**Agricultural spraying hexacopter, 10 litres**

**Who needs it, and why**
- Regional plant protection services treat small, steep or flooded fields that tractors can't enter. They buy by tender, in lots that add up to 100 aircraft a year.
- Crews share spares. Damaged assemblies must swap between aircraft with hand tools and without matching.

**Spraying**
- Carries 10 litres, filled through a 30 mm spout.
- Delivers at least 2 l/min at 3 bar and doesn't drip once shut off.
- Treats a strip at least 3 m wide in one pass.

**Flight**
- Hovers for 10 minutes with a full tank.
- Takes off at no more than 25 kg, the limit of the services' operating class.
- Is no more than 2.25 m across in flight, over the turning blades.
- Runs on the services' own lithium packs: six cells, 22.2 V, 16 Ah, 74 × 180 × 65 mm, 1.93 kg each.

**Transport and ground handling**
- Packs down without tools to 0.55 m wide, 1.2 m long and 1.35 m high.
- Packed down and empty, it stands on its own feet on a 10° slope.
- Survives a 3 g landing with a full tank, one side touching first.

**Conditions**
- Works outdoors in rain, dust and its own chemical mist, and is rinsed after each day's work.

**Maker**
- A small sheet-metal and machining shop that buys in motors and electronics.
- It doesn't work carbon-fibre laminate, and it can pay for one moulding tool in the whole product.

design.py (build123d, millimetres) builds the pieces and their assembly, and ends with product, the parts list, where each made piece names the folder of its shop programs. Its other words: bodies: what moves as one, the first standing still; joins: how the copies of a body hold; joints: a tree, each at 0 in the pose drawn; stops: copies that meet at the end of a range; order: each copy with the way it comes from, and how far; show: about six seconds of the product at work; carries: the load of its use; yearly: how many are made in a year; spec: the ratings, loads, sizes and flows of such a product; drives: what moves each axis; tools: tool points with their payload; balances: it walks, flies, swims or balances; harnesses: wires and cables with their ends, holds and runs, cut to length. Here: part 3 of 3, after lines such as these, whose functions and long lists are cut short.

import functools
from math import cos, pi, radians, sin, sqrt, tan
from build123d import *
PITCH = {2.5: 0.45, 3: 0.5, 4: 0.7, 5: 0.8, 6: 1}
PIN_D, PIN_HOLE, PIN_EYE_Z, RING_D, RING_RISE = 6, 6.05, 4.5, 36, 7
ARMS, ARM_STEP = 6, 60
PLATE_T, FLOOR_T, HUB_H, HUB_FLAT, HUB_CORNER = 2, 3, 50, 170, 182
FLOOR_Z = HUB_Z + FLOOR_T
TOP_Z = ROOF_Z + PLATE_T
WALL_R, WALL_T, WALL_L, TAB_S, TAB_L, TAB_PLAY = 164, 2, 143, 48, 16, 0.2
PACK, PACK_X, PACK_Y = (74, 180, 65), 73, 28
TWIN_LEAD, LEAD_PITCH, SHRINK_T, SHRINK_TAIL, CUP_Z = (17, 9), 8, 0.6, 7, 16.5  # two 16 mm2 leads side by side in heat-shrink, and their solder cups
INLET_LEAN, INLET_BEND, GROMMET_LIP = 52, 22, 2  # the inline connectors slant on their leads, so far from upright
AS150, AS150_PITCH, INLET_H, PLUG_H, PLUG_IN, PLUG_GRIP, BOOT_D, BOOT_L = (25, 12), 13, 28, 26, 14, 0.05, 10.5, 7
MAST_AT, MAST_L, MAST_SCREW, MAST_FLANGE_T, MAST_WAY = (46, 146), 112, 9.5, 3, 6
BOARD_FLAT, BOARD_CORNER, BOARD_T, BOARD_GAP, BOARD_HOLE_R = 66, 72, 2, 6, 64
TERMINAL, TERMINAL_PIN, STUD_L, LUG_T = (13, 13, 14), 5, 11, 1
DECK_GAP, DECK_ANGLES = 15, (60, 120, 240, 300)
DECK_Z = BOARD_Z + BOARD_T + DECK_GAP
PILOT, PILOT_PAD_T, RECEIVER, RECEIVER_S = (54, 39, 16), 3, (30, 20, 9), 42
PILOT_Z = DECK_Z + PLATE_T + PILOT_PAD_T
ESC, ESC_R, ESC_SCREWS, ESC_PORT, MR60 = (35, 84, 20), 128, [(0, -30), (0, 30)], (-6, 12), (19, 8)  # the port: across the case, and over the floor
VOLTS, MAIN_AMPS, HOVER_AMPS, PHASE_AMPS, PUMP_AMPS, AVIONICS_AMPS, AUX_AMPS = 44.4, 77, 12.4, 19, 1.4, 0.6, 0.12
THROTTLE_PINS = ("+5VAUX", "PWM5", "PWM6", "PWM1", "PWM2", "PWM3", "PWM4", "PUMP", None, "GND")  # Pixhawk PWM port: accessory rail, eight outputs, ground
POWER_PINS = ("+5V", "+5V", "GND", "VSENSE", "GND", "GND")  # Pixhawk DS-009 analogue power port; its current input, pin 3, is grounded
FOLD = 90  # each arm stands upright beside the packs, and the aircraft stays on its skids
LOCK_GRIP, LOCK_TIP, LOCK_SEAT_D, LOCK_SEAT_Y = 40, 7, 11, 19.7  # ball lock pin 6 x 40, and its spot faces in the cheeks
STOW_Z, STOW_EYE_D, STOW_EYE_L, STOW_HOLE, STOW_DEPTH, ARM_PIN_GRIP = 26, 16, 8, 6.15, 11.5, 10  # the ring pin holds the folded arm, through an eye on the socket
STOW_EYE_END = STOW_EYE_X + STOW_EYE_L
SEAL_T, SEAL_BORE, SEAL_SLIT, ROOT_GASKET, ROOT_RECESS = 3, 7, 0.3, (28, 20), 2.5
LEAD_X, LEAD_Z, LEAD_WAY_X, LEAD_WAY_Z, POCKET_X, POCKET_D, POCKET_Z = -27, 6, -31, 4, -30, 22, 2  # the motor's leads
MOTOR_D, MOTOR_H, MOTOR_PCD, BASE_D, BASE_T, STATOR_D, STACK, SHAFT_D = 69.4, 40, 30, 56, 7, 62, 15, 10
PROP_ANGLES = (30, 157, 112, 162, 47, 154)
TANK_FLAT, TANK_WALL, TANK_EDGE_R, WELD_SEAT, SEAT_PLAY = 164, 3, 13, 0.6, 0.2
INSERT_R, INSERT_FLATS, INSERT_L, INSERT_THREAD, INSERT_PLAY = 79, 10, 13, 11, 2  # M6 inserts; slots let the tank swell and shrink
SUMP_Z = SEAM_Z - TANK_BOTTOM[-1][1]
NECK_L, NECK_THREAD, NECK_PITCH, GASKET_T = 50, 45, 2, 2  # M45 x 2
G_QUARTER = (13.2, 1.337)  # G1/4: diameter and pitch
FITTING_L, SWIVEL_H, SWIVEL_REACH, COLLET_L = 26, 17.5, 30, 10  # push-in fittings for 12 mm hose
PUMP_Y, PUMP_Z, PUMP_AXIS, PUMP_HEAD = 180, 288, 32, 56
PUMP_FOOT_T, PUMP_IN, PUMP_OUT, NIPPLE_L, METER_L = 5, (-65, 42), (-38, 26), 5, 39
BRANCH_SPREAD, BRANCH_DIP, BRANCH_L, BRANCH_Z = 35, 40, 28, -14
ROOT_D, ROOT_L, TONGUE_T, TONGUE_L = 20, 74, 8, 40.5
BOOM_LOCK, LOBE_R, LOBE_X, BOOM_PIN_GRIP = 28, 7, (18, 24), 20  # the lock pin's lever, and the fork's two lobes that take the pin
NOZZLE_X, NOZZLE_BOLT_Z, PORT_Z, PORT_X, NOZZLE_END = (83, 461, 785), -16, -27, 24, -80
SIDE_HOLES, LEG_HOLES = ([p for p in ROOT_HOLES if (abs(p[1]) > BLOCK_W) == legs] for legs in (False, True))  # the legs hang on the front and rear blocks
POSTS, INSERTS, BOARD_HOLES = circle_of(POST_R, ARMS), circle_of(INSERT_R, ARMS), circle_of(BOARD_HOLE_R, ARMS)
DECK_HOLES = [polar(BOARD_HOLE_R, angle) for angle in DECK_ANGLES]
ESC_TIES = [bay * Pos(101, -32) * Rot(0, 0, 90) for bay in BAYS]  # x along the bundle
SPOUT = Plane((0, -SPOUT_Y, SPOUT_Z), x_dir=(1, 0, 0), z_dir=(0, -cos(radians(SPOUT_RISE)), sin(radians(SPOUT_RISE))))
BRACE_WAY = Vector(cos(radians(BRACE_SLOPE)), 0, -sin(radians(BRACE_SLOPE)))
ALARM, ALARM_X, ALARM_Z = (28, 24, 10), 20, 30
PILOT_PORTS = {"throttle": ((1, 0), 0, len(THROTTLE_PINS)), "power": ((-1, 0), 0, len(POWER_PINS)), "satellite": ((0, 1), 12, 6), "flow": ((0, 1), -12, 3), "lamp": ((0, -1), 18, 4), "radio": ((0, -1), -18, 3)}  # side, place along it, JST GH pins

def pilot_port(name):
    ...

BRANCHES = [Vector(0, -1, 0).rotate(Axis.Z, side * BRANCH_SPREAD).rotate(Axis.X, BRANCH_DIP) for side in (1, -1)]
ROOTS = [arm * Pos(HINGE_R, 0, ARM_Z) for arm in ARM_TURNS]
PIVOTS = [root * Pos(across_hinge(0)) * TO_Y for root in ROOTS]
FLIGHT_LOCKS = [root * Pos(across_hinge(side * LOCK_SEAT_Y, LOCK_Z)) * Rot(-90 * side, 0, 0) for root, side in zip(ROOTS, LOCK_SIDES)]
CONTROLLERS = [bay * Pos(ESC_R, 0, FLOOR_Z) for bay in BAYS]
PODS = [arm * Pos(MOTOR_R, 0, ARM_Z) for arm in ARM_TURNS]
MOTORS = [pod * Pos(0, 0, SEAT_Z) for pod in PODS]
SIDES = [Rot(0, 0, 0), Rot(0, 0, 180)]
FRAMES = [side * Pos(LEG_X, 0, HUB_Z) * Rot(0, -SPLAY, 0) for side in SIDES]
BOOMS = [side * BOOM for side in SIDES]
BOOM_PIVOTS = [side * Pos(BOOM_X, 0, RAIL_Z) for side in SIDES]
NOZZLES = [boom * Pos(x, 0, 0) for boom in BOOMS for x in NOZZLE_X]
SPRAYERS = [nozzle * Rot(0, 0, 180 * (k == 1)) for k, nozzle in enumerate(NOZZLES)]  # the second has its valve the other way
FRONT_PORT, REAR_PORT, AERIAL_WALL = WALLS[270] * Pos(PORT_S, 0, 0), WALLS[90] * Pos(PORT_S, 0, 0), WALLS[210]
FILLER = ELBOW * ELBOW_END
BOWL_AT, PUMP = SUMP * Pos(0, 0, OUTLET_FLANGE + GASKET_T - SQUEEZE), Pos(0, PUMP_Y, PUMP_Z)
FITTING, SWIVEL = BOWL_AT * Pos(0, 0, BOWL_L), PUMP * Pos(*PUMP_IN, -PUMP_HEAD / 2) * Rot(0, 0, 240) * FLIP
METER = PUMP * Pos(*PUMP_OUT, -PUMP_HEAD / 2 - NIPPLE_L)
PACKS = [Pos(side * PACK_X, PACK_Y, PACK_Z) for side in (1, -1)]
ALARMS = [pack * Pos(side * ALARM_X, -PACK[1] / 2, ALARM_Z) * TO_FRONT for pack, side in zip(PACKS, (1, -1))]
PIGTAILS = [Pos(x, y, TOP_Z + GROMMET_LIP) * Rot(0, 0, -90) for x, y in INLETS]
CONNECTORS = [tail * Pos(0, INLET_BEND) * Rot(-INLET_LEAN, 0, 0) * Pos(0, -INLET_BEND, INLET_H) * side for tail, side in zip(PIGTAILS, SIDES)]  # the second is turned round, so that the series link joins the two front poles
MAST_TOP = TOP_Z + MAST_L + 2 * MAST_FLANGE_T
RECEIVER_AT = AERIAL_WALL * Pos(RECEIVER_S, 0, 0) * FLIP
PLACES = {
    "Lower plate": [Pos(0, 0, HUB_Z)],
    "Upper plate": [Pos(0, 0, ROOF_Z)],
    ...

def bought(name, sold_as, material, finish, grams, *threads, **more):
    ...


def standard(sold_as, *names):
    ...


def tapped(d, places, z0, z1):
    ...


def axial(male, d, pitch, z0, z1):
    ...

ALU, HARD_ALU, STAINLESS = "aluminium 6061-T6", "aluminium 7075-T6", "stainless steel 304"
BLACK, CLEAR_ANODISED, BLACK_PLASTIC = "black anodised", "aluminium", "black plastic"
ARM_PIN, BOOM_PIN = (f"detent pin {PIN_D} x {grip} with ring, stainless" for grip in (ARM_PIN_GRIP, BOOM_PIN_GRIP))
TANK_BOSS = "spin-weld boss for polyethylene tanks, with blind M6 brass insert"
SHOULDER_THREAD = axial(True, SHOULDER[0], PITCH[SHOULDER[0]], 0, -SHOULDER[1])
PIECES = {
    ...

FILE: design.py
    **bought("Pressure fitting", "double nipple fitting G1/4, with seals", "brass CW617N", "nickel", 18, axial(True, *G_QUARTER, 0, -8), axial(True, *G_QUARTER, NIPPLE_L, NIPPLE_L + 8)),
    **bought("Flow meter", "Hall flow meter G1/4, 0.3 to 6 l/min, 5 V", "acetal (POM)", BLACK_PLASTIC, 28, axial(False, *G_QUARTER, 0, -9), axial(False, *G_QUARTER, -METER_L, 9 - METER_L)),
    **bought("Hose tee", "Y hose fitting G1/4 with bleed screw, two push-in ports for 8 mm hose", "brass CW617N", "brass", 60, axial(True, *G_QUARTER, 0, 8)),
    **bought("Suction fitting", "push-in fitting G1/4 for 12 mm hose, with seal", "brass CW617N", "nickel", 41, axial(True, *G_QUARTER, 0, -7)),
    **bought("Suction elbow", "swivelling push-in elbow fitting G1/4 for 12 mm hose, with seal", "PBT-GF30", BLACK_PLASTIC, 27, axial(True, *G_QUARTER, 0, -7)),
    **bought("Filler elbow", "PE100 butt-fusion elbow d40, 45 degrees", "HDPE", BLACK_PLASTIC, 18),
    **bought("Vent valve", "umbrella valve 12 mm, FKM, for a 2 mm hole", "rubber FKM", "black rubber", 0.2),
    **bought("Strainer", "thimble strainer 80 mesh, 14 mm spigot", "PP", "white plastic", 1),
    **bought("Nozzle body", "spray nozzle body with diaphragm anti-drip valve, two push-in ports for 8 mm hose", "PP-GF30", BLACK_PLASTIC, 26, axial(True, 16, 1.5, NOZZLE_END, NOZZLE_END + 11)),
    **bought("End nozzle body", "spray nozzle body with diaphragm anti-drip valve, one push-in port for 8 mm hose", "PP-GF30", BLACK_PLASTIC, 25, axial(True, 16, 1.5, NOZZLE_END, NOZZLE_END + 11)),
    **bought("Nozzle cap", "nozzle cap with flat-fan tip 110-01 and gasket", "acetal (POM)", BLACK_PLASTIC, 6, axial(False, 16, 1.5, 0, 9)),
    **bought("Tube tee", "slit clamp tee for 16 mm landing gear tubes", "PA6-GF30", BLACK_PLASTIC, 12),
    **bought("Tank boss", TANK_BOSS, "HDPE", "white plastic", 3),
    **bought("Tank insert", TANK_BOSS, "brass C360", "brass", 5.5, axial(False, 6, PITCH[6], 0, -INSERT_THREAD)),
    **bought("Flight lock pin", f"ball lock pin {PIN_D} x {LOCK_GRIP}, button head, stainless, 16 kN double shear", STAINLESS, "stainless steel", 19),
    **bought("Arm lock pin", ARM_PIN, STAINLESS, "stainless steel", 5.3),
    **bought("Arm pin ring", ARM_PIN, STAINLESS, "stainless steel", 2),
    **bought("Boom lock pin", BOOM_PIN, STAINLESS, "stainless steel", 7.5),
    **bought("Boom pin ring", BOOM_PIN, STAINLESS, "stainless steel", 1.5),
    **bought("Thrust washer", "PTFE thrust washer 6.2 x 12 x 0.5", "PTFE", "white plastic", 0.09),
    **bought("Arm pivot", "shoulder screw 6 x 40, M5, ISO 7379, stainless", STAINLESS, "stainless steel", 12.7, SHOULDER_THREAD),
    **bought("Boom pivot", "shoulder screw 6 x 20, M5, ISO 7379, stainless", STAINLESS, "stainless steel", 8.2, SHOULDER_THREAD),
    **bought("Brace pivot, thread lock", "shoulder screw 6 x 16, M5, ISO 7379, stainless", STAINLESS, "stainless steel", 7.3, SHOULDER_THREAD),
    **bought("Hub standoff", "aluminium round spacer M3 x 50, threaded, outside 6", "aluminium", "red anodised", 3, *tapped(3, [(0, 0)], 0, HUB_H)),
    **bought("Deck standoff", "aluminium round spacer M3 x 15, threaded, outside 6", "aluminium", "red anodised", 0.9, *tapped(3, [(0, 0)], 0, DECK_GAP)),
    **bought("Tray spacer", "aluminium round spacer M3 x 3, plain, outside 6", "aluminium", BLACK, 0.3),
    **bought("Hatch spacer", "aluminium round spacer M3 x 2, plain, outside 6", "aluminium", BLACK, 0.1),
    **bought("Board spacer", "aluminium round spacer M3 x 6, threaded, outside 6", "aluminium", "red anodised", 0.35, *tapped(3, [(0, 0)], 0, BOARD_GAP)),
    "Pivot washer": {"bought": "NYLON M6"},
    **standard("ISO4762 M2.5x4", "Root locating screw, thread lock"),
    **standard("ISO7380 M3x4", "Pod locating screw, thread lock"),
    **standard("ISO7380 M3x8", "Standoff screw, thread lock", "Deck screw, thread lock", "Controller screw, thread lock"),
    **standard("ISO7380 M3x10", "Mast screw, nylon patch"),
    **standard("ISO7380 M3x16", "Tray screw, thread lock", "Board screw, thread lock", "Propeller screw, thread lock"),
    **standard("ISO7380 M4x8", "Root screw, thread lock", "Rib screw, thread lock"),
    **standard("ISO7380 M4x16", "Leg socket screw, thread lock"),
    **standard("ISO7380 M6x12", "Tank screw, thread lock"),
    **standard("ISO4762 M3x12", "Root pinch screw, thread lock", "Pod pinch screw, thread lock", "Nozzle screw, thread lock"),
    **standard("ISO4762 M3x25", "Fork bolt", "Leg bolt"),
    **standard("ISO4762 M3x30", "Tee bolt"),
    **standard("ISO4762 M4x10", "Pump screw, thread lock"),
    **standard("ISO4762 M4x16", "Motor screw, thread lock"),
    **standard("ISO10511 M3", "Board nut", "Mast nut", "Leg nut", "Tee nut", "Fork nut"),
    **standard("ISO7089 M3", "Nozzle washer"),
    **standard("ISO7040 M5", "Arm pivot nut", "Boom pivot nut"),
    **standard("ISO7040 M6", "Terminal nut"),
}


# ---------------------------------------------------------------- bodies, joints and order

def every(*names):
    return [f"{name}-{k + 1}" for name in names for k in range(len(PLACES[name]))]


def share(k, of, *names):
    """The copies that belong to the k-th of so many like sub-assemblies."""
    return [copy for name in names for copy in every(name)[k * len(PLACES[name]) // of:(k + 1) * len(PLACES[name]) // of]]


def spot(frame, x=0, y=0, z=0):
    return [round(v, 3) for v in (frame * Pos(x, y, z)).position]


def heading(frame, x=0, y=0, z=0):
    return [round(v, 6) for v in (frame * Pos(x, y, z)).position - frame.position]


def put(names, way=None, travel=40, **more):
    return {"put": [names] if isinstance(names, str) else names, **({"from": way, "travel": travel} if way else {}), **more}


ABOVE, BELOW, AHEAD, BEHIND = [0, 0, 1], [0, 0, -1], [0, -1, 0], [0, 1, 0]
PIN_PULL, LOCK_PULL = 26, LOCK_GRIP + LOCK_TIP + 1  # a lock pin is drawn right out, and put back after folding
STOW_PULL, STOW_OUT = 7, 15  # an arm's ring pin is only drawn back into its eye; further on, it comes out
PARKED = {f"rotor {k + 1}": (ARM_STEP * k - angle + 90) % 180 - 90 for k, angle in enumerate(PROP_ANGLES)}  # blades along their arms
BODIES, JOINS, JOINTS, STOPS, DRIVES = {"frame": ["Lower plate-1"]}, [], [], [], []
ARM_STEPS, PROPELLER_STEPS, FRAME_STEPS, BOOM_STEPS = [], [], [], []

for k, root in enumerate(ROOTS):
    n, mine, boom = k + 1, functools.partial(share, k, ARMS), {0: 1, 3: 2}.get(k)
    out, inward, left, right = heading(root, 1), heading(root, -1), heading(root, y=1), heading(root, y=-1)
    block, barrel, inner_seal, outer_seal = mine("Root block", "Arm socket", "Lead seal")
    propeller, pads = f"Propeller {('CW', 'CCW')[k % 2]}-{k // 2 + 1}", [f"Arm pad-{boom}"] if boom else []
    first, drawn = {f"flight lock {n}": LOCK_PULL, f"arm lock {n}": STOW_PULL, f"rotor {n}": PARKED[f"rotor {n}"]}, heading(FLIGHT_LOCKS[k], z=1)
    BODIES[f"arm {n}"] = [barrel, outer_seal, *pads, *mine("Root gasket", "Arm tube", "Root pinch screw, thread lock", "Root locating screw, thread lock", "Motor pod",
                                                           "Pod pinch screw, thread lock", "Pod locating screw, thread lock", "Motor base", "Motor stator", "Motor bearing", "Motor screw, thread lock")]
    BODIES[f"rotor {n}"] = [propeller, *mine("Motor bell", "Propeller washer", "Propeller screw, thread lock")]
    BODIES[f"arm pin {n}"] = mine("Arm lock pin", "Arm pin ring")
    BODIES[f"flight pin {n}"] = mine("Flight lock pin")
    JOINS += [[barrel, f"Arm tube-{n}", "clamp"], [*mine("Motor pod", "Arm tube"), "clamp"], [inner_seal, block, "snap"]]
    JOINS += [[*pair, "glue"] for pair in ((f"Root gasket-{n}", barrel), (outer_seal, f"Motor pod-{n}"), *((pad, f"Arm tube-{n}") for pad in pads))]
    JOINTS += [
        {"name": f"arm fold {n}", "type": "hinge", "on": "frame", "moves": f"arm {n}", "at": spot(PIVOTS[k]), "axis": right, "range": [0, FOLD], "after": first, "holds_by": [f"Flight lock pin-{n}", barrel]},
        {"name": f"flight lock {n}", "type": "slide", "on": "frame", "moves": f"flight pin {n}", "at": spot(FLIGHT_LOCKS[k]), "axis": drawn, "range": [0, LOCK_PULL], "comes_out": True},
        {"name": f"arm lock {n}", "type": "slide", "on": f"arm {n}", "moves": f"arm pin {n}", "at": spot(root, STOW_EYE_END, 0, STOW_Z), "axis": out, "range": [0, STOW_OUT], "comes_out": True},
        {"name": f"rotor {n}", "type": "hinge", "on": f"arm {n}", "moves": f"rotor {n}", "at": spot(MOTORS[k], z=MOTOR_H / 2), "axis": ABOVE}]
    STOPS += [{"joint": f"arm fold {n}", "at": angle, "between": [barrel, block]} for angle in (0, FOLD)]
    DRIVES.append({"joint": f"rotor {n}", "by": mine("Motor stator", "Motor bell"), "rated": 1.6, "peak": 2.9, "speed": 36000})  # 27 A and 48 A a phase; at full throttle this propeller holds the motor to 6000 rpm, and lifts 89 N
    ARM_STEPS += [
        {"group": f"pod {n}", "steps": [put(mine("Motor pod")), put(mine("Motor base", "Motor stator", "Motor bearing", "Motor bell"), ABOVE), put(mine("Motor screw, thread lock"), BELOW), put(outer_seal, inward, 70)]},
        {"group": f"arm {n}", "steps": [
            put(barrel), put(mine("Root gasket"), inward), put(mine("Arm tube"), out, 60), put(mine("Root locating screw, thread lock") + pads, ABOVE), put(mine("Root pinch screw, thread lock"), left),
            put(f"@pod {n}", out, 80), put(mine("Pod locating screw, thread lock"), BELOW), put(mine("Pod pinch screw, thread lock"), ABOVE)]},
        put(f"@arm {n}", out, 60), put(mine("Thrust washer"), ABOVE, 20), put(mine("Arm pivot"), left, 55), put(mine("Arm pivot nut"), right, 15),
        put(mine("Flight lock pin"), drawn, LOCK_PULL), put(BODIES[f"arm pin {n}"], out), put(inner_seal, inward)]
    PROPELLER_STEPS += [put(propeller, ABOVE), put(mine("Propeller washer"), ABOVE), put(mine("Propeller screw, thread lock"), ABOVE)]

for k, (frame, boom, side) in enumerate(zip(FRAMES, BOOMS, SIDES)):
    n, mine = k + 1, functools.partial(share, k, 2)
    down, first, second, out = heading(frame, z=-1), heading(frame, y=-1), heading(frame, y=1), heading(boom, 1)
    tees, sleeves, plugs, bolts, nuts = (mine(name) for name in ("Tube tee", "Skid sleeve", "Skid plug", "Leg bolt", "Leg nut"))
    nozzles = mine("Nozzle body", "End nozzle body")
    JOINS += [[copy, f"Skid-{n}", "glue"] for copy in sleeves + plugs]
    JOINS += [[tee, held, "clamp"] for i, tee in enumerate(tees) for held in (mine("Leg")[i // 2], mine("Leg rail", "Skid")[i % 2])]
    FRAME_STEPS += [
        {"group": f"skid {n}", "steps": [put(mine("Skid")), put(tees[1], first, 140), put(tees[3], second, 140), put(sleeves[0], first, 100), put(sleeves[1], second, 100), put(plugs[0], first), put(plugs[1], second)]},
        {"group": f"landing frame {n}", "steps": [
            put(mine("Leg rail")), put(mine("Boom fork"), first, 130), put(mine("Fork bolt"), BELOW), put(mine("Fork nut"), ABOVE), put(tees[0], first), put(tees[2], second), put(mine("Leg"), down, 200),
            put(f"@skid {n}", down), put(mine("Tee bolt"), heading(frame, 1)), put(mine("Tee nut"), heading(frame, -1))]},
        put(f"@landing frame {n}", down, 60), put(bolts[0], first), put(bolts[1], second), put(nuts[0], second, 12), put(nuts[1], first, 12)]
    BODIES[f"boom {n}"] = nozzles + mine("Boom root", "Boom tube", "Boom tip", "Brace", "Brace eye", "Brace foot", "Nozzle clamp", "Nozzle washer", "Nozzle screw, thread lock", "Nozzle cap")
    BODIES[f"boom pin {n}"] = mine("Boom lock pin", "Boom pin ring")
    JOINS += [[*mine(*pair), "glue"] for pair in (("Boom tube", "Boom root"), ("Boom tip", "Boom tube"), ("Brace foot", "Boom tube"), ("Brace", "Brace foot"), ("Brace", "Brace eye"))]
    JOINS += [[clamp, f"Boom tube-{n}", "clamp"] for clamp in mine("Nozzle clamp")]
    JOINTS += [
        {"name": f"boom fold {n}", "type": "hinge", "on": "frame", "moves": f"boom {n}", "at": spot(BOOM_PIVOTS[k]), "axis": (ABOVE, BELOW)[k], "range": [0, 90],
         "after": {f"boom lock {n}": PIN_PULL}, "holds_by": mine("Boom lock pin", "Boom fork")},
        {"name": f"boom lock {n}", "type": "slide", "on": f"boom {n}", "moves": f"boom pin {n}", "at": spot(BOOM_PIVOTS[k], BOOM_LOCK, 0, TONGUE_T / 2), "axis": ABOVE, "range": [0, PIN_PULL], "comes_out": True}]
    STOPS += [{"joint": f"boom fold {n}", "at": angle, "between": mine("Boom root", "Boom fork")} for angle in (0, 90)]
    clamps, up_brace = mine("Nozzle clamp"), heading(side, *-BRACE_WAY)
    BOOM_STEPS += [
        {"group": f"boom {n}", "steps": [
            put(mine("Boom root")), put(mine("Boom tube"), out), put(clamps[0], out, 760), put(clamps[1], out, 400), put(mine("Brace foot"), out, 400), put(clamps[2], out, 60), put(mine("Boom tip"), out, 50),
            put(mine("Brace"), up_brace), put(mine("Brace eye"), up_brace), put(nozzles, heading(boom, z=-1)),
            *(put(copy, heading(sprayer, y=-1)) for name in ("Nozzle washer", "Nozzle screw, thread lock") for copy, sprayer in zip(mine(name), SPRAYERS[3 * k:])), put(mine("Nozzle cap"), heading(boom, z=-1))]},
        put(f"@boom {n}", heading(side, 1), 60), put(mine("Pivot washer"), BEHIND, 50), put(mine("Boom pivot"), BELOW), put(mine("Boom pivot nut"), path=[[0, 0, 10], heading(side, 40)]),
        put(mine("Brace pivot, thread lock"), BELOW, 30), put(BODIES[f"boom pin {n}"], ABOVE)]

BODIES |= {"filler cap": ["Filler cap-1", "Cap gasket-1", "Vent valve-1"], "pump shaft": ["Pump rotor-1"]}
JOINTS += [
    {"name": "filler cap", "type": "screw", "on": "frame", "moves": "filler cap", "at": spot(FILLER, z=NECK_L), "axis": heading(FILLER, z=1), "pitch": NECK_PITCH, "range": [0, 2880], "comes_out": True},
    {"name": "pump", "type": "hinge", "on": "frame", "moves": "pump shaft", "at": spot(PUMP, 30, PUMP_AXIS), "axis": [1, 0, 0]}]
DRIVES.append({"joint": "pump", "by": ["Pump-1", "Pump rotor-1"], "rated": 0.15, "peak": 0.3, "speed": 18000})
JOINS += [[copy, "Tank-1", "weld"] for copy in every("Filler elbow", "Tank outlet", "Tank boss")]  # elbow and outlet by hot plate, the bosses by spin welding
JOINS += [[copy, "Distribution board-1", "solder"] for copy in every("Main terminal")]
JOINS += [[copy, "Lower plate-1", "glue"] for copy in every("Side wall", "Port wall", "Aerial wall")]
JOINS += [[copy, "Upper plate-1", "glue"] for copy in every("Wall gasket", "Hatch gasket") + ["Mast foot-1"]]  # the foam is self-adhesive; the foot is bedded in sealant
JOINS += [[copy, "Upper plate-1", "snap"] for copy in every("Roof grommet")]
JOINS += [[*pair, "glue"] for name in ("Battery socket", "Roof grommet") for pair in zip(every("Lead sleeve"), every(name))]  # polyurethane sealant
JOINS += [[*pair, "press"] for pair in zip(every("Battery plug"), every("Battery socket"))]  # plugged by hand and held by their sprung contacts
JOINS += [["Cap gasket-1", "Filler cap-1", "press"]]  # tucked into the thread's relief
JOINS += [[*pair, "glue"] for pair in zip(every("Cell alarm", "Radio receiver"), every("Battery", "Aerial wall"))]  # double-sided tape
JOINS += [["Controller pad-1", "Controller deck-1", "glue"], ["Flight controller-1", "Controller pad-1", "glue"]]  # double-sided tape
JOINS += [[strap, held, "tie"] for k in range(2) for strap in share(k, 2, "Battery strap") for held in (f"Battery-{k + 1}", "Battery tray-1")]  # drawn tight and closed by hook and loop
JOINS += [[pad, "Battery tray-1", "glue"] for pad in every("Battery pad")] + [[foot, "Mast-1", "glue"] for foot in every("Mast foot")]
JOINS += [["Filler neck-1", "Filler elbow-1", "weld"], ["Grommet-1", "Port wall-2", "snap"], ["Vent valve-1", "Filler cap-1", "snap"]]

ORDER = [
    put("Lower plate-1"), put(every("Root block"), ABOVE), put(every("Root screw, thread lock")[:len(SIDE_HOLES)], BELOW, 20),
    put(every("Leg socket", "Mirrored leg socket"), BELOW), put(every("Leg socket screw, thread lock"), BELOW),
    put(every("Speed controller"), ABOVE, 60), put(every("Controller screw, thread lock"), BELOW),
    put(every("Hub standoff"), ABOVE, 60), put(every("Standoff screw, thread lock"), BELOW),
    {"group": "board", "steps": [put("Distribution board-1"), put(every("Main terminal"), ABOVE)]},
    put(every("Board spacer"), ABOVE, 60), put("@board", ABOVE, 60), put(every("Board screw, thread lock"), BELOW), put(every("Deck standoff", "Board nut"), ABOVE, 60),
    put("Controller deck-1", ABOVE), put(every("Deck screw, thread lock"), ABOVE), put("Controller pad-1", ABOVE), put("Flight controller-1", ABOVE),
    put(every("Pump rib"), BELOW), put(every("Rib screw, thread lock"), ABOVE, 70),
    {"group": "pump", "steps": [put(every("Pump", "Pump rotor")), put("Pressure fitting-1", BELOW), put("Flow meter-1", BELOW), put("Hose tee-1", BELOW), put("Suction elbow-1", path=[[0, 0, -10], [-40, 0, 0]])]},
    put("@pump", BEHIND), put(every("Pump screw, thread lock"), BEHIND, 70),
    {"group": "cap", "steps": [put("Filler cap-1"), put(["Cap gasket-1", "Vent valve-1"], heading(FILLER, z=-1))]},
    {"group": "tank", "steps": [
        put("Tank-1"), *(put(share(k, ARMS, "Tank boss", "Tank insert"), ABOVE) for k in range(ARMS)), put("Filler elbow-1", list(SPOUT.z_dir)), put("Filler neck-1", heading(FILLER, z=1)),
        put("Tank outlet-1", BELOW), put("Strainer-1", BELOW), put("Bowl gasket-1", BELOW), put("Strainer bowl-1", BELOW), put("Suction fitting-1", BELOW), put("@cap", heading(FILLER, z=1))]},
    put("@tank", BELOW, 200), put(every("Tank screw, thread lock"), ABOVE, 70),
    *FRAME_STEPS,
    {"group": "front wall", "steps": [put("Port wall-1"), put("Status lamp-1", AHEAD), put("Lamp nut-1", BEHIND)]},
    {"group": "rear wall", "steps": [put("Port wall-2"), put("Grommet-1", BEHIND)]},
    {"group": "aerial wall", "steps": [put("Aerial wall-1"), put("Whip aerial-1", heading(AERIAL_WALL, z=1)), put(every("Aerial nut", "Radio receiver"), heading(AERIAL_WALL, z=-1))]},
    put(every("Side wall"), ABOVE, 60), put("@front wall", ABOVE, 60), put("@rear wall", ABOVE, 60), put("@aerial wall", ABOVE, 150),
    *BOOM_STEPS, *ARM_STEPS,
    *({"group": f"pigtail {k + 1}", "steps": [put(f"Lead sleeve-{k + 1}"), put(f"Battery socket-{k + 1}", heading(place, z=1))]} for k, place in enumerate(CONNECTORS)),
    {"group": "roof", "steps": [
        put("Upper plate-1"), put(every("Wall gasket"), BELOW), put(every("Hatch gasket", "Roof grommet"), ABOVE), put("@pigtail 1", ABOVE), put("@pigtail 2", ABOVE),
        put("Mast foot-1", ABOVE), put(share(0, 2, "Mast screw, nylon patch"), ABOVE),
        put(every("Mast nut"), BELOW), put("Mast-1", ABOVE), put("Mast foot-2", ABOVE), put("Satellite receiver-1", ABOVE), put(share(1, 2, "Mast screw, nylon patch"), BELOW)]},
    put("@roof", ABOVE), put(every("Root screw, thread lock")[len(SIDE_HOLES):], ABOVE), put(every("Terminal nut"), ABOVE),
    put(every("Hatch spacer"), ABOVE), put("Hatch cover-1", path=[[0, 0, 4], [0, 25, 0], [0, 0, 60]]), put(every("Tray spacer"), ABOVE), put("Battery tray-1", ABOVE), put(every("Tray screw, thread lock"), ABOVE),
    put(every("Battery pad"), ABOVE), put(every("Battery"), ABOVE), put(every("Cell alarm"), AHEAD), put(every("Battery strap"), in_place="wound"),
    *(put(copy, heading(place, z=1), PLUG_IN + 2) for copy, place in zip(every("Battery plug"), CONNECTORS)),
    *PROPELLER_STEPS]

# ---------------------------------------------------------------- wiring and hoses
# VBAT, 44.4 V (50.4 full), 77 A hovering with a full tank, 240 A for seconds: two packs in series, through 150 A anti-spark plugs that also cut all drives, and 16 mm2 silicone wire.
#   Flight packs have no cut-out, which would drop the aircraft: each has a cell alarm, the controller watches VSENSE, and every branch on the board has a fuse.
#   Six speed controllers, 12.4 A each and 40 A for seconds, from J2 to J7 behind 40 A fuses, throttle from J8 to J13: "Controller" 1 to 6; their motors: "Phases" 1 to 6.
#   Pump, 1.4 A, from J16 behind a 4 A fuse, speed from J17: "Spray".
# +5V, 0.6 A, from one converter on the board to the flight controller: "Avionics supply". The controller passes it on to the GNSS receiver ("Satellite") and the radio receiver ("Radio").
# +5VAUX, 0.12 A, from a second converter, by "Throttle" and the controller's accessory rail to what is outside in the spray: the lamp ("Lamp") and the flow meter ("Spray"). The motors have no brakes or encoders.

BOARD, HUB, PILOT_AT = "Distribution board-1", Pos(0, 0, FLOOR_Z), Pos(0, 0, PILOT_Z)


def end(copy, by, frame, place, out, row=None, **more):
    return {"on": copy, "by": by, "at": spot(frame, *place), "out": heading(frame, *out), **({"row": heading(frame, *row)} if row else {}), **more}


def socket(ref, **more):
    return {"board": BOARD, "ref": ref, **more}


def port(name, **more):
    return end("Flight controller-1", f"JST GH {PILOT_PORTS[name][2]}", PILOT_AT * pilot_port(name).location, (0, 0, 0), ABOVE, (1, 0, 0), keyed="reaches only its own port", **more)


def via(frame, *points):
    return [spot(frame, *p) for p in points]


def deck_tie(side, way, d):
    return {"tie": "Controller deck-1", "at": [side * DECK_HOLES[0][0], way * 43, DECK_Z + PLATE_T + d / 2], "along": BEHIND}


def floor_tie(slots, d):
    return {"tie": "Lower plate-1", "at": spot(HUB * slots, z=d / 2), "along": heading(slots, 1)}


def post_tape(k, x, z):
    return {"by": "tape", "on": f"Hub standoff-{k + 1}", "at": spot(HUB * Pos(POSTS[k]), x, 0, z), "along": BEHIND}


def harness(name, after, ends, runs, wires=(), holds=None, **more):
    return {"name": name, "after": after, "ends": ends, "holds": holds or {}, "runs": runs, "wires": list(wires), **more}


COLOURS = {"GND": "black", "+5V": "red", "+5VAUX": "orange"}


def pin_for_pin(nets, a, b, size, amps):
    return [[net, f"{a}.{k + 1}", f"{b}.{k + 1}", f"{size} {COLOURS.get(net, 'white')} silicone", amps if net in COLOURS else 0.01] for k, net in enumerate(nets) if net]


def hose(name, after, d, start, length, points, finish):
    return harness(name, after, {"a": start, "b": finish}, [["a", length, *points, "b"]], cables=[{"kind": "white PU hose", "d": d, "from": "a", "to": "b"}])


HARNESSES = []
for k, (root, pod, case_at) in enumerate(zip(ROOTS, PODS, CONTROLLERS)):
    n, controller, own = k + 1, f"Speed controller-{k + 1}", "reaches only its own socket"
    seals = {name: {"by": copy, "at": spot(place, z=SEAL_T / 2), "along": heading(root, 1), "after": copy}
             for name, copy, place in zip(("root", "pod"), share(k, ARMS, "Lead seal"), PLACES["Lead seal"][2 * k:])}
    slack = [(80 + 55 * i, 0, 9 * (-1) ** i) for i in range(7)]  # the folded arm draws these waves out of the tube
    HARNESSES += [
        harness(f"Phases {n}", f"Motor pod-{n}",
                {"motor": end(f"Motor base-{n}", "lead", pod, (LEAD_X, 0, LEAD_Z), (-1, 0, 0), BEHIND, pitch=3),
                 "esc": end(controller, "MR60", case_at, (ESC_PORT[0], ESC[1] / 2, ESC_PORT[1]), BEHIND, (1, 0, 0), keyed=own, after=f"@arm {n}")},
                [{"via": ["motor", 23, "pod"], "cover": "sleeve"}, {"via": ["root", 492, *via(root, *slack), "pod"], "cover": "sleeve"}, ["root", 65, "esc"]],
                [[f"{phase}{n}", f"esc.{i + 1}", f"motor.{i + 1}", f"AWG12 {colour} PTFE", PHASE_AMPS] for i, (phase, colour) in enumerate(zip("UVW", ("blue", "yellow", "orange")))], seals),
        harness(f"Controller {n}", "@board",
                {"esc": end(controller, "lead", case_at, (0, -ESC[1] / 2, ESC[2] / 2), AHEAD, ABOVE), "power": socket(f"J{n + 1}", keyed=own), "signal": socket(f"J{n + 7}", keyed=own)},
                [["esc", 56, spot(case_at, -14, -ESC[1] / 2 - 15, 7), "fork"], ["fork", 44, "power"], ["fork", 42, "signal"]],
                [[f"VM{n}", "esc.1", "power.2", "AWG12 red silicone", HOVER_AMPS], ["GND", "esc.2", "power.1", "AWG12 black silicone", HOVER_AMPS],
                 [f"PWM{n}", "esc.3", "signal.1", "AWG26 white silicone", 0.01], ["GND", "esc.4", "signal.2", "AWG26 black silicone", 0.01]],  # the opto-coupler's return carries no motor current
                {"fork": floor_tie(ESC_TIES[k], 8.4)})]

PACK_LEAD_L = 150  # alike on both packs, so that either lies on either side, with its leads toward the middle
PACK_LEADS = [[(56, -124, 120), (78, -108, 116), (64, -90, 112)], [(2, -118, 122), (-6, -102, 134), (-40, -90, 122)]]  # points over the hub's floor, from the plug on
for k, (side, pack, inlet, points) in enumerate(zip((1, -1), PACKS, CONNECTORS, PACK_LEADS)):
    n, battery, (plus, minus) = k + 1, f"Battery-{k + 1}", (("VBAT", "MID"), ("MID", "GND"))[k]
    HARNESSES += [
        harness(f"Battery lead {n}", f"Battery plug-{n}",
                {"pack": end(battery, "lead", pack, (-side * 20, -PACK[1] / 2, 45), AHEAD, (1, 0, 0), pitch=8),
                 "plug": end(f"Battery socket-{n}", "AS150", inlet, (0, 0, PLUG_H), ABOVE, (-1, 0, 0), drawn=f"Battery plug-{n}", keyed="the packs are alike, and either may take either socket")},
                [["plug", PACK_LEAD_L, *via(HUB, *points), "pack"]],
                [[minus, "pack.1", "plug.1", "16 mm2 black silicone", MAIN_AMPS], [plus, "pack.2", "plug.2", "16 mm2 orange silicone", MAIN_AMPS]]),
        harness(f"Balance lead {n}", f"Cell alarm-{n}",
                {"pack": end(battery, "lead", pack, (-side * 3, -PACK[1] / 2, 47), AHEAD, (1, 0, 0)), "alarm": end(f"Cell alarm-{n}", "JST XH 7", ALARMS[k], (0, ALARM[1] / 2, ALARM[2] / 2), BEHIND, (1, 0, 0))},
                [["pack", 75, *via(ALARMS[k], (-side * 20, 24, 20), (-side * 6, 36, 14)), "alarm"]],
                [[f"CELL{6 * (1 - k) + i}", f"pack.{i + 1}", f"alarm.{i + 1}", f"AWG22 {'orange' if i else 'black'} silicone", 0.02] for i in range(7)])]

POLES = (LEAD_PITCH / 2, -LEAD_PITCH / 2)
CUPS = [end(copy, "solder", place, (side * x, 0, CUP_Z), ABOVE) for side, copy, place in zip((1, -1), every("Battery socket"), PLACES["Battery socket"]) for x in POLES]  # minus, plus; plus, minus
SLEEVED = [[*via(tail, (x, 0, -SHRINK_TAIL - 1)), *(spot(tail * Pos(x, INLET_BEND) * Rot(-INLET_LEAN * i / 3, 0, 0), y=-INLET_BEND) for i in range(4))] for tail in PIGTAILS for x in POLES]  # each lead's way up to its cup
LUGS = [end(copy, "ring M6", place, (0, 0, TERMINAL[2]), AHEAD, ABOVE, after="@roof") for copy, place in zip(every("Main terminal"), PLACES["Main terminal"])]
HARNESSES += [  # the main leads and their series link are drawn through the roof and soldered to the sockets on the bench; the lugs are bolted down through the hatch
    harness("Series link", "@pigtail 2", {"a": CUPS[0], "b": CUPS[2]},
            [{"via": ["a", 140, *SLEEVED[0][::-1], *via(HUB, (-31, -129, 32), (-46, -124, 25), (-62, -119, 32)), *SLEEVED[2], "b"], "dressed": True}], [["MID", "a.1", "b.1", "16 mm2 blue silicone", MAIN_AMPS]]),
    *(harness(f"Main lead {k + 1}", "@pigtail 2", {"lug": LUGS[k], "cup": CUPS[2 * k + 1]},
              [{"via": ["lug", length, *via(HUB, *points), *SLEEVED[2 * k + 1], "cup"], "dressed": True}], [[net, "lug.1", "cup.1", f"16 mm2 {colour} silicone", MAIN_AMPS]])
      for k, (net, colour, length, points) in enumerate((("VBAT", "red", 135, [(6, -82, 26), (-11, -106, 26), (-21, -118, 33)]), ("GND", "black", 140, [(-20, -84, 27), (-46, -102, 27), (-62, -107, 33)])))),
    harness("Throttle", "Flight controller-1", {"pilot": port("throttle"), "board": socket("J14")}, [["pilot", 35, spot(HUB, 42, 0, 32), "board"]], pin_for_pin(THROTTLE_PINS, "pilot", "board", "AWG28", AUX_AMPS)),
    harness("Avionics supply", "Flight controller-1", {"pilot": port("power"), "board": socket("J15")}, [["pilot", 35, spot(HUB, -42, 0, 32), "board"]], pin_for_pin(POWER_PINS, "pilot", "board", "AWG26", (AVIONICS_AMPS + AUX_AMPS) / 2)),
    harness("Satellite", "Satellite receiver-1", {"pilot": port("satellite", fitted_in_place=True, after="@roof"), "unit": end("Satellite receiver-1", "lead", Pos(*MAST_AT), (0, 0, MAST_TOP), BELOW)},
            [["pilot", 75, "tie"], {"via": ["tie", 92, spot(HUB * Pos(*MAST_AT), 0, -18, 28), "foot"], "cover": "braid"}, ["foot", 118, "unit"]], (),
            {"tie": post_tape(1, -4.7, 32) | {"after": "@roof"},
             "foot": {"by": "glue", "on": "Mast foot-1", "at": [*MAST_AT, TOP_Z + MAST_FLANGE_T / 2], "along": ABOVE}},  # a plug of silicone in the foot's bore, which keeps the lead off the plate's edge
            cables=[{"kind": "6x0.08 screened cable", "d": 3.2, "from": "pilot", "to": "unit",
                     "cores": [[net, str(i + 1), str(i + 1), colour, 0.1] for i, (net, colour) in enumerate(zip(("+5V", "TX", "RX", "SCL", "SDA", "GND"), ("red", "white", "yellow", "green", "blue", "black")))]}]),
    harness("Lamp", "@front wall", {"pilot": port("lamp"), "lamp": end("Status lamp-1", "lead", FRONT_PORT, (0, 0, WALL_T - 10), BELOW)},
            [{"via": ["pilot", 31, "tie", 140, *via(HUB, (39, -80, 36), (50, -125, 34), (36, -147, 27)), "lamp"], "cover": "twisted"}], pin_for_pin(("+5VAUX", "SCL", "SDA", "GND"), "pilot", "lamp", "AWG28", 0.1), {"tie": deck_tie(1, -1, 2.4)}),
    harness("Radio", "@aerial wall", {"pilot": port("radio"), "radio": end("Radio receiver-1", "lead", RECEIVER_AT, (8, -6, RECEIVER[2]), ABOVE)},
            [{"via": ["pilot", 31, "tie", 126, *via(HUB, (-48, -67, 33), (-82, -92, 34)), "radio"], "cover": "twisted"}], pin_for_pin(("+5V", "SBUS", "GND"), "pilot", "radio", "AWG28", 0.1), {"tie": deck_tie(-1, -1, 2)}),
    harness("Aerial", "Radio receiver-1", {"whip": end("Whip aerial-1", "lead", AERIAL_WALL, (0, 0, WALL_T - 8), BELOW), "radio": end("Radio receiver-1", "U.FL", RECEIVER_AT, (-8, 0, RECEIVER[2]), ABOVE, exit=heading(RECEIVER_AT, -1))},
            [["whip", 80, *via(AERIAL_WALL, (-4, 6, -22), (-4, 16, -14), (12, 8, -10)), "radio"]], cables=[{"kind": "coax", "d": 1.13, "from": "whip", "to": "radio"}]),
    harness("Spray", "@rear wall",
            {"power": socket("J16"), "speed": socket("J17", keyed="reaches only its own socket"), "pilot": port("flow"),
             "pump": end("Pump-1", "lead", PUMP, (10, PUMP_AXIS + 6, 25.3), ABOVE), "meter": end("Flow meter-1", "lead", METER, (0, 15, -20), BEHIND)},
            [["power", 82, *via(HUB, (-12, 42, 40), (-36, 62, 32)), "tie"], ["speed", 100, *via(HUB, (12, 48, 26), (-30, 64, 28)), "tie"], ["pilot", 76, spot(HUB, -28, 50, 34), "tie"],
             {"via": ["tie", 94, "wall", 21, "fork"], "cover": "sleeve"},
             {"via": ["fork", 70, "pump"], "cover": "braid"}, {"via": ["fork", 110, spot(METER, 4, 30, 85), "tape", 67, spot(METER, 0, 32, 4), "meter"], "cover": "sleeve"}],
            [["VPUMP", "power.2", "pump.1", "AWG20 red silicone", PUMP_AMPS], ["GND", "power.1", "pump.2", "AWG20 black silicone", PUMP_AMPS], ["PUMP", "speed.1", "pump.3", "AWG26 white silicone", 0.01],
             ["GND", "speed.2", "pump.4", "AWG26 black silicone", 0.3], *pin_for_pin(("+5VAUX", "FLOW", "GND"), "pilot", "meter", "AWG26", 0.02)],
            {"tie": post_tape(2, 5.8, 30), "wall": {"by": "Grommet-1", "at": spot(REAR_PORT, z=WALL_T + 1), "along": BEHIND}, "fork": {"at": spot(REAR_PORT, 0, -2, 24), "along": BEHIND},
             "tape": {"by": "tape", "on": "Pump-1", "at": spot(PUMP, PUMP_OUT[0], PUMP_AXIS + PUMP_HEAD / 2 + 1.5), "along": BELOW}}),

    hose("Suction hose", "Tank screw, thread lock-6", 12, end("Suction fitting-1", "fitting", FITTING, (0, 0, FITTING_L - COLLET_L), ABOVE), 400,
         [[-3, 14, 42], [-20, 58, 24], [-58, 110, 54], [-94, 138, 120], [-110, 146, 185], [-97, 165, 230]], end("Suction elbow-1", "fitting", SWIVEL, (SWIVEL_REACH, 0, SWIVEL_H), (1, 0, 0)))]

HOSE_WAYS = [[(360, [(30, 140, 150), (110, 90, 120), (170, 30, 110)]), (392, [(385, 0, 87), (442, 0, 63), (498, 0, 72), (560, 0, 125)]), (277, [(775, 0, 166), (856, 0, 175)])],
             [(350, [(-70, 110, 135), (-135, 45, 90), (-190, 8, 110)]), (338, [(-391, 0, 128), (-460, 0, 126), (-550, 0, 155)]), (278, [(-743, 0, 168)])]]  # length and points, from the pump outward
for k, ways in enumerate(HOSE_WAYS):
    ports = [end("Hose tee-1", "fitting", PLACES["Hose tee"][0] * Pos(0, 0, BRANCH_Z), BRANCHES[k] * BRANCH_L, BRANCHES[k])]
    ports += [end(copy, "fitting", frame, (way * PORT_X, 0, PORT_Z), (way, 0, 0)) for copy, frame in zip(share(k, 2, "Nozzle body", "End nozzle body"), NOZZLES[3 * k:]) for way in (-1, 1)]
    HARNESSES += [hose(f"Spray hose {3 * k + i + 1}", f"Boom lock pin-{k + 1}", 8, ports[2 * i], length, [list(p) for p in points], ports[2 * i + 1]) for i, (length, points) in enumerate(ways)]


ALL_ARMS = range(1, ARMS + 1)


def pose(joint, numbers, value):
    return {f"{joint} {n}": value for n in numbers}


def running(turns):
    """Odd rotors turn clockwise; all stop with their blades along their arms."""
    return {**{name: angle + 360 * turns * (-1, 1)[k % 2] for k, (name, angle) in enumerate(PARKED.items())}, "pump": 180 * turns}


def locks(drawn):
    return pose("flight lock", ALL_ARMS, LOCK_PULL * drawn) | pose("arm lock", ALL_ARMS, STOW_PULL * drawn) | pose("boom lock", (1, 2), PIN_PULL * drawn)


product = {
    "name": "Agricultural spraying hexacopter drone",
    "yearly": 100,
    "pieces": PIECES, "bodies": BODIES, "joins": JOINS, "joints": JOINTS, "stops": STOPS, "drives": DRIVES, "order": ORDER, "harnesses": HARNESSES,
    "balances": True,  # it flies
    "tools": [{"on": "Tank-1", "at": [0, 0, SUMP_Z + TANK_WALL], "payload_kg": 10}],
    "carries": [{"on": ["Tank-1"], "newtons": 100}],
    "show": [
        {"move": running(8), "seconds": 3, "steady": True},
        {"move": locks(True), "seconds": 0.3},
        {"move": pose("arm fold", ALL_ARMS, FOLD), "seconds": 1.5},
        {"move": pose("boom fold", (1, 2), 90), "seconds": 1},
        {"move": locks(False), "seconds": 0.3}],
    "spec": {
        "grams": 14900,
        "size": [2020, None, 529], "volts": VOLTS, "watts": 3420, "run_hours": 0.17, "use": "outdoor, wet", "rpm": 4100,  # hovering with a full tank
        "flows": [{"of": "water", "bar": 0, "in": spot(FILLER, z=NECK_L - 3), "out": spot(FITTING, z=FITTING_L - 2), "bore": 2},
                  *({"of": "water", "bar": 3, "in": spot(SWIVEL, SWIVEL_REACH - 2, 0, SWIVEL_H), "out": spot(PLACES["Hose tee"][0] * Pos(0, 0, BRANCH_Z), *way * (BRANCH_L - 2)), "bore": 4} for way in BRANCHES),  # 3 bar only behind the pump's valves
                  *({"of": "water", "bar": 3, "in": spot(nozzle, 2 - PORT_X, 0, PORT_Z), "out": spot(nozzle, z=NOZZLE_END - 13), "bore": 0.8} for nozzle in NOZZLES[2::3])],
        "loads": [{"on": "Motor pod-1", "newtons": 100, "way": ABOVE, "at": spot(MOTORS[0])}]},  # a rotor's peak thrust
}
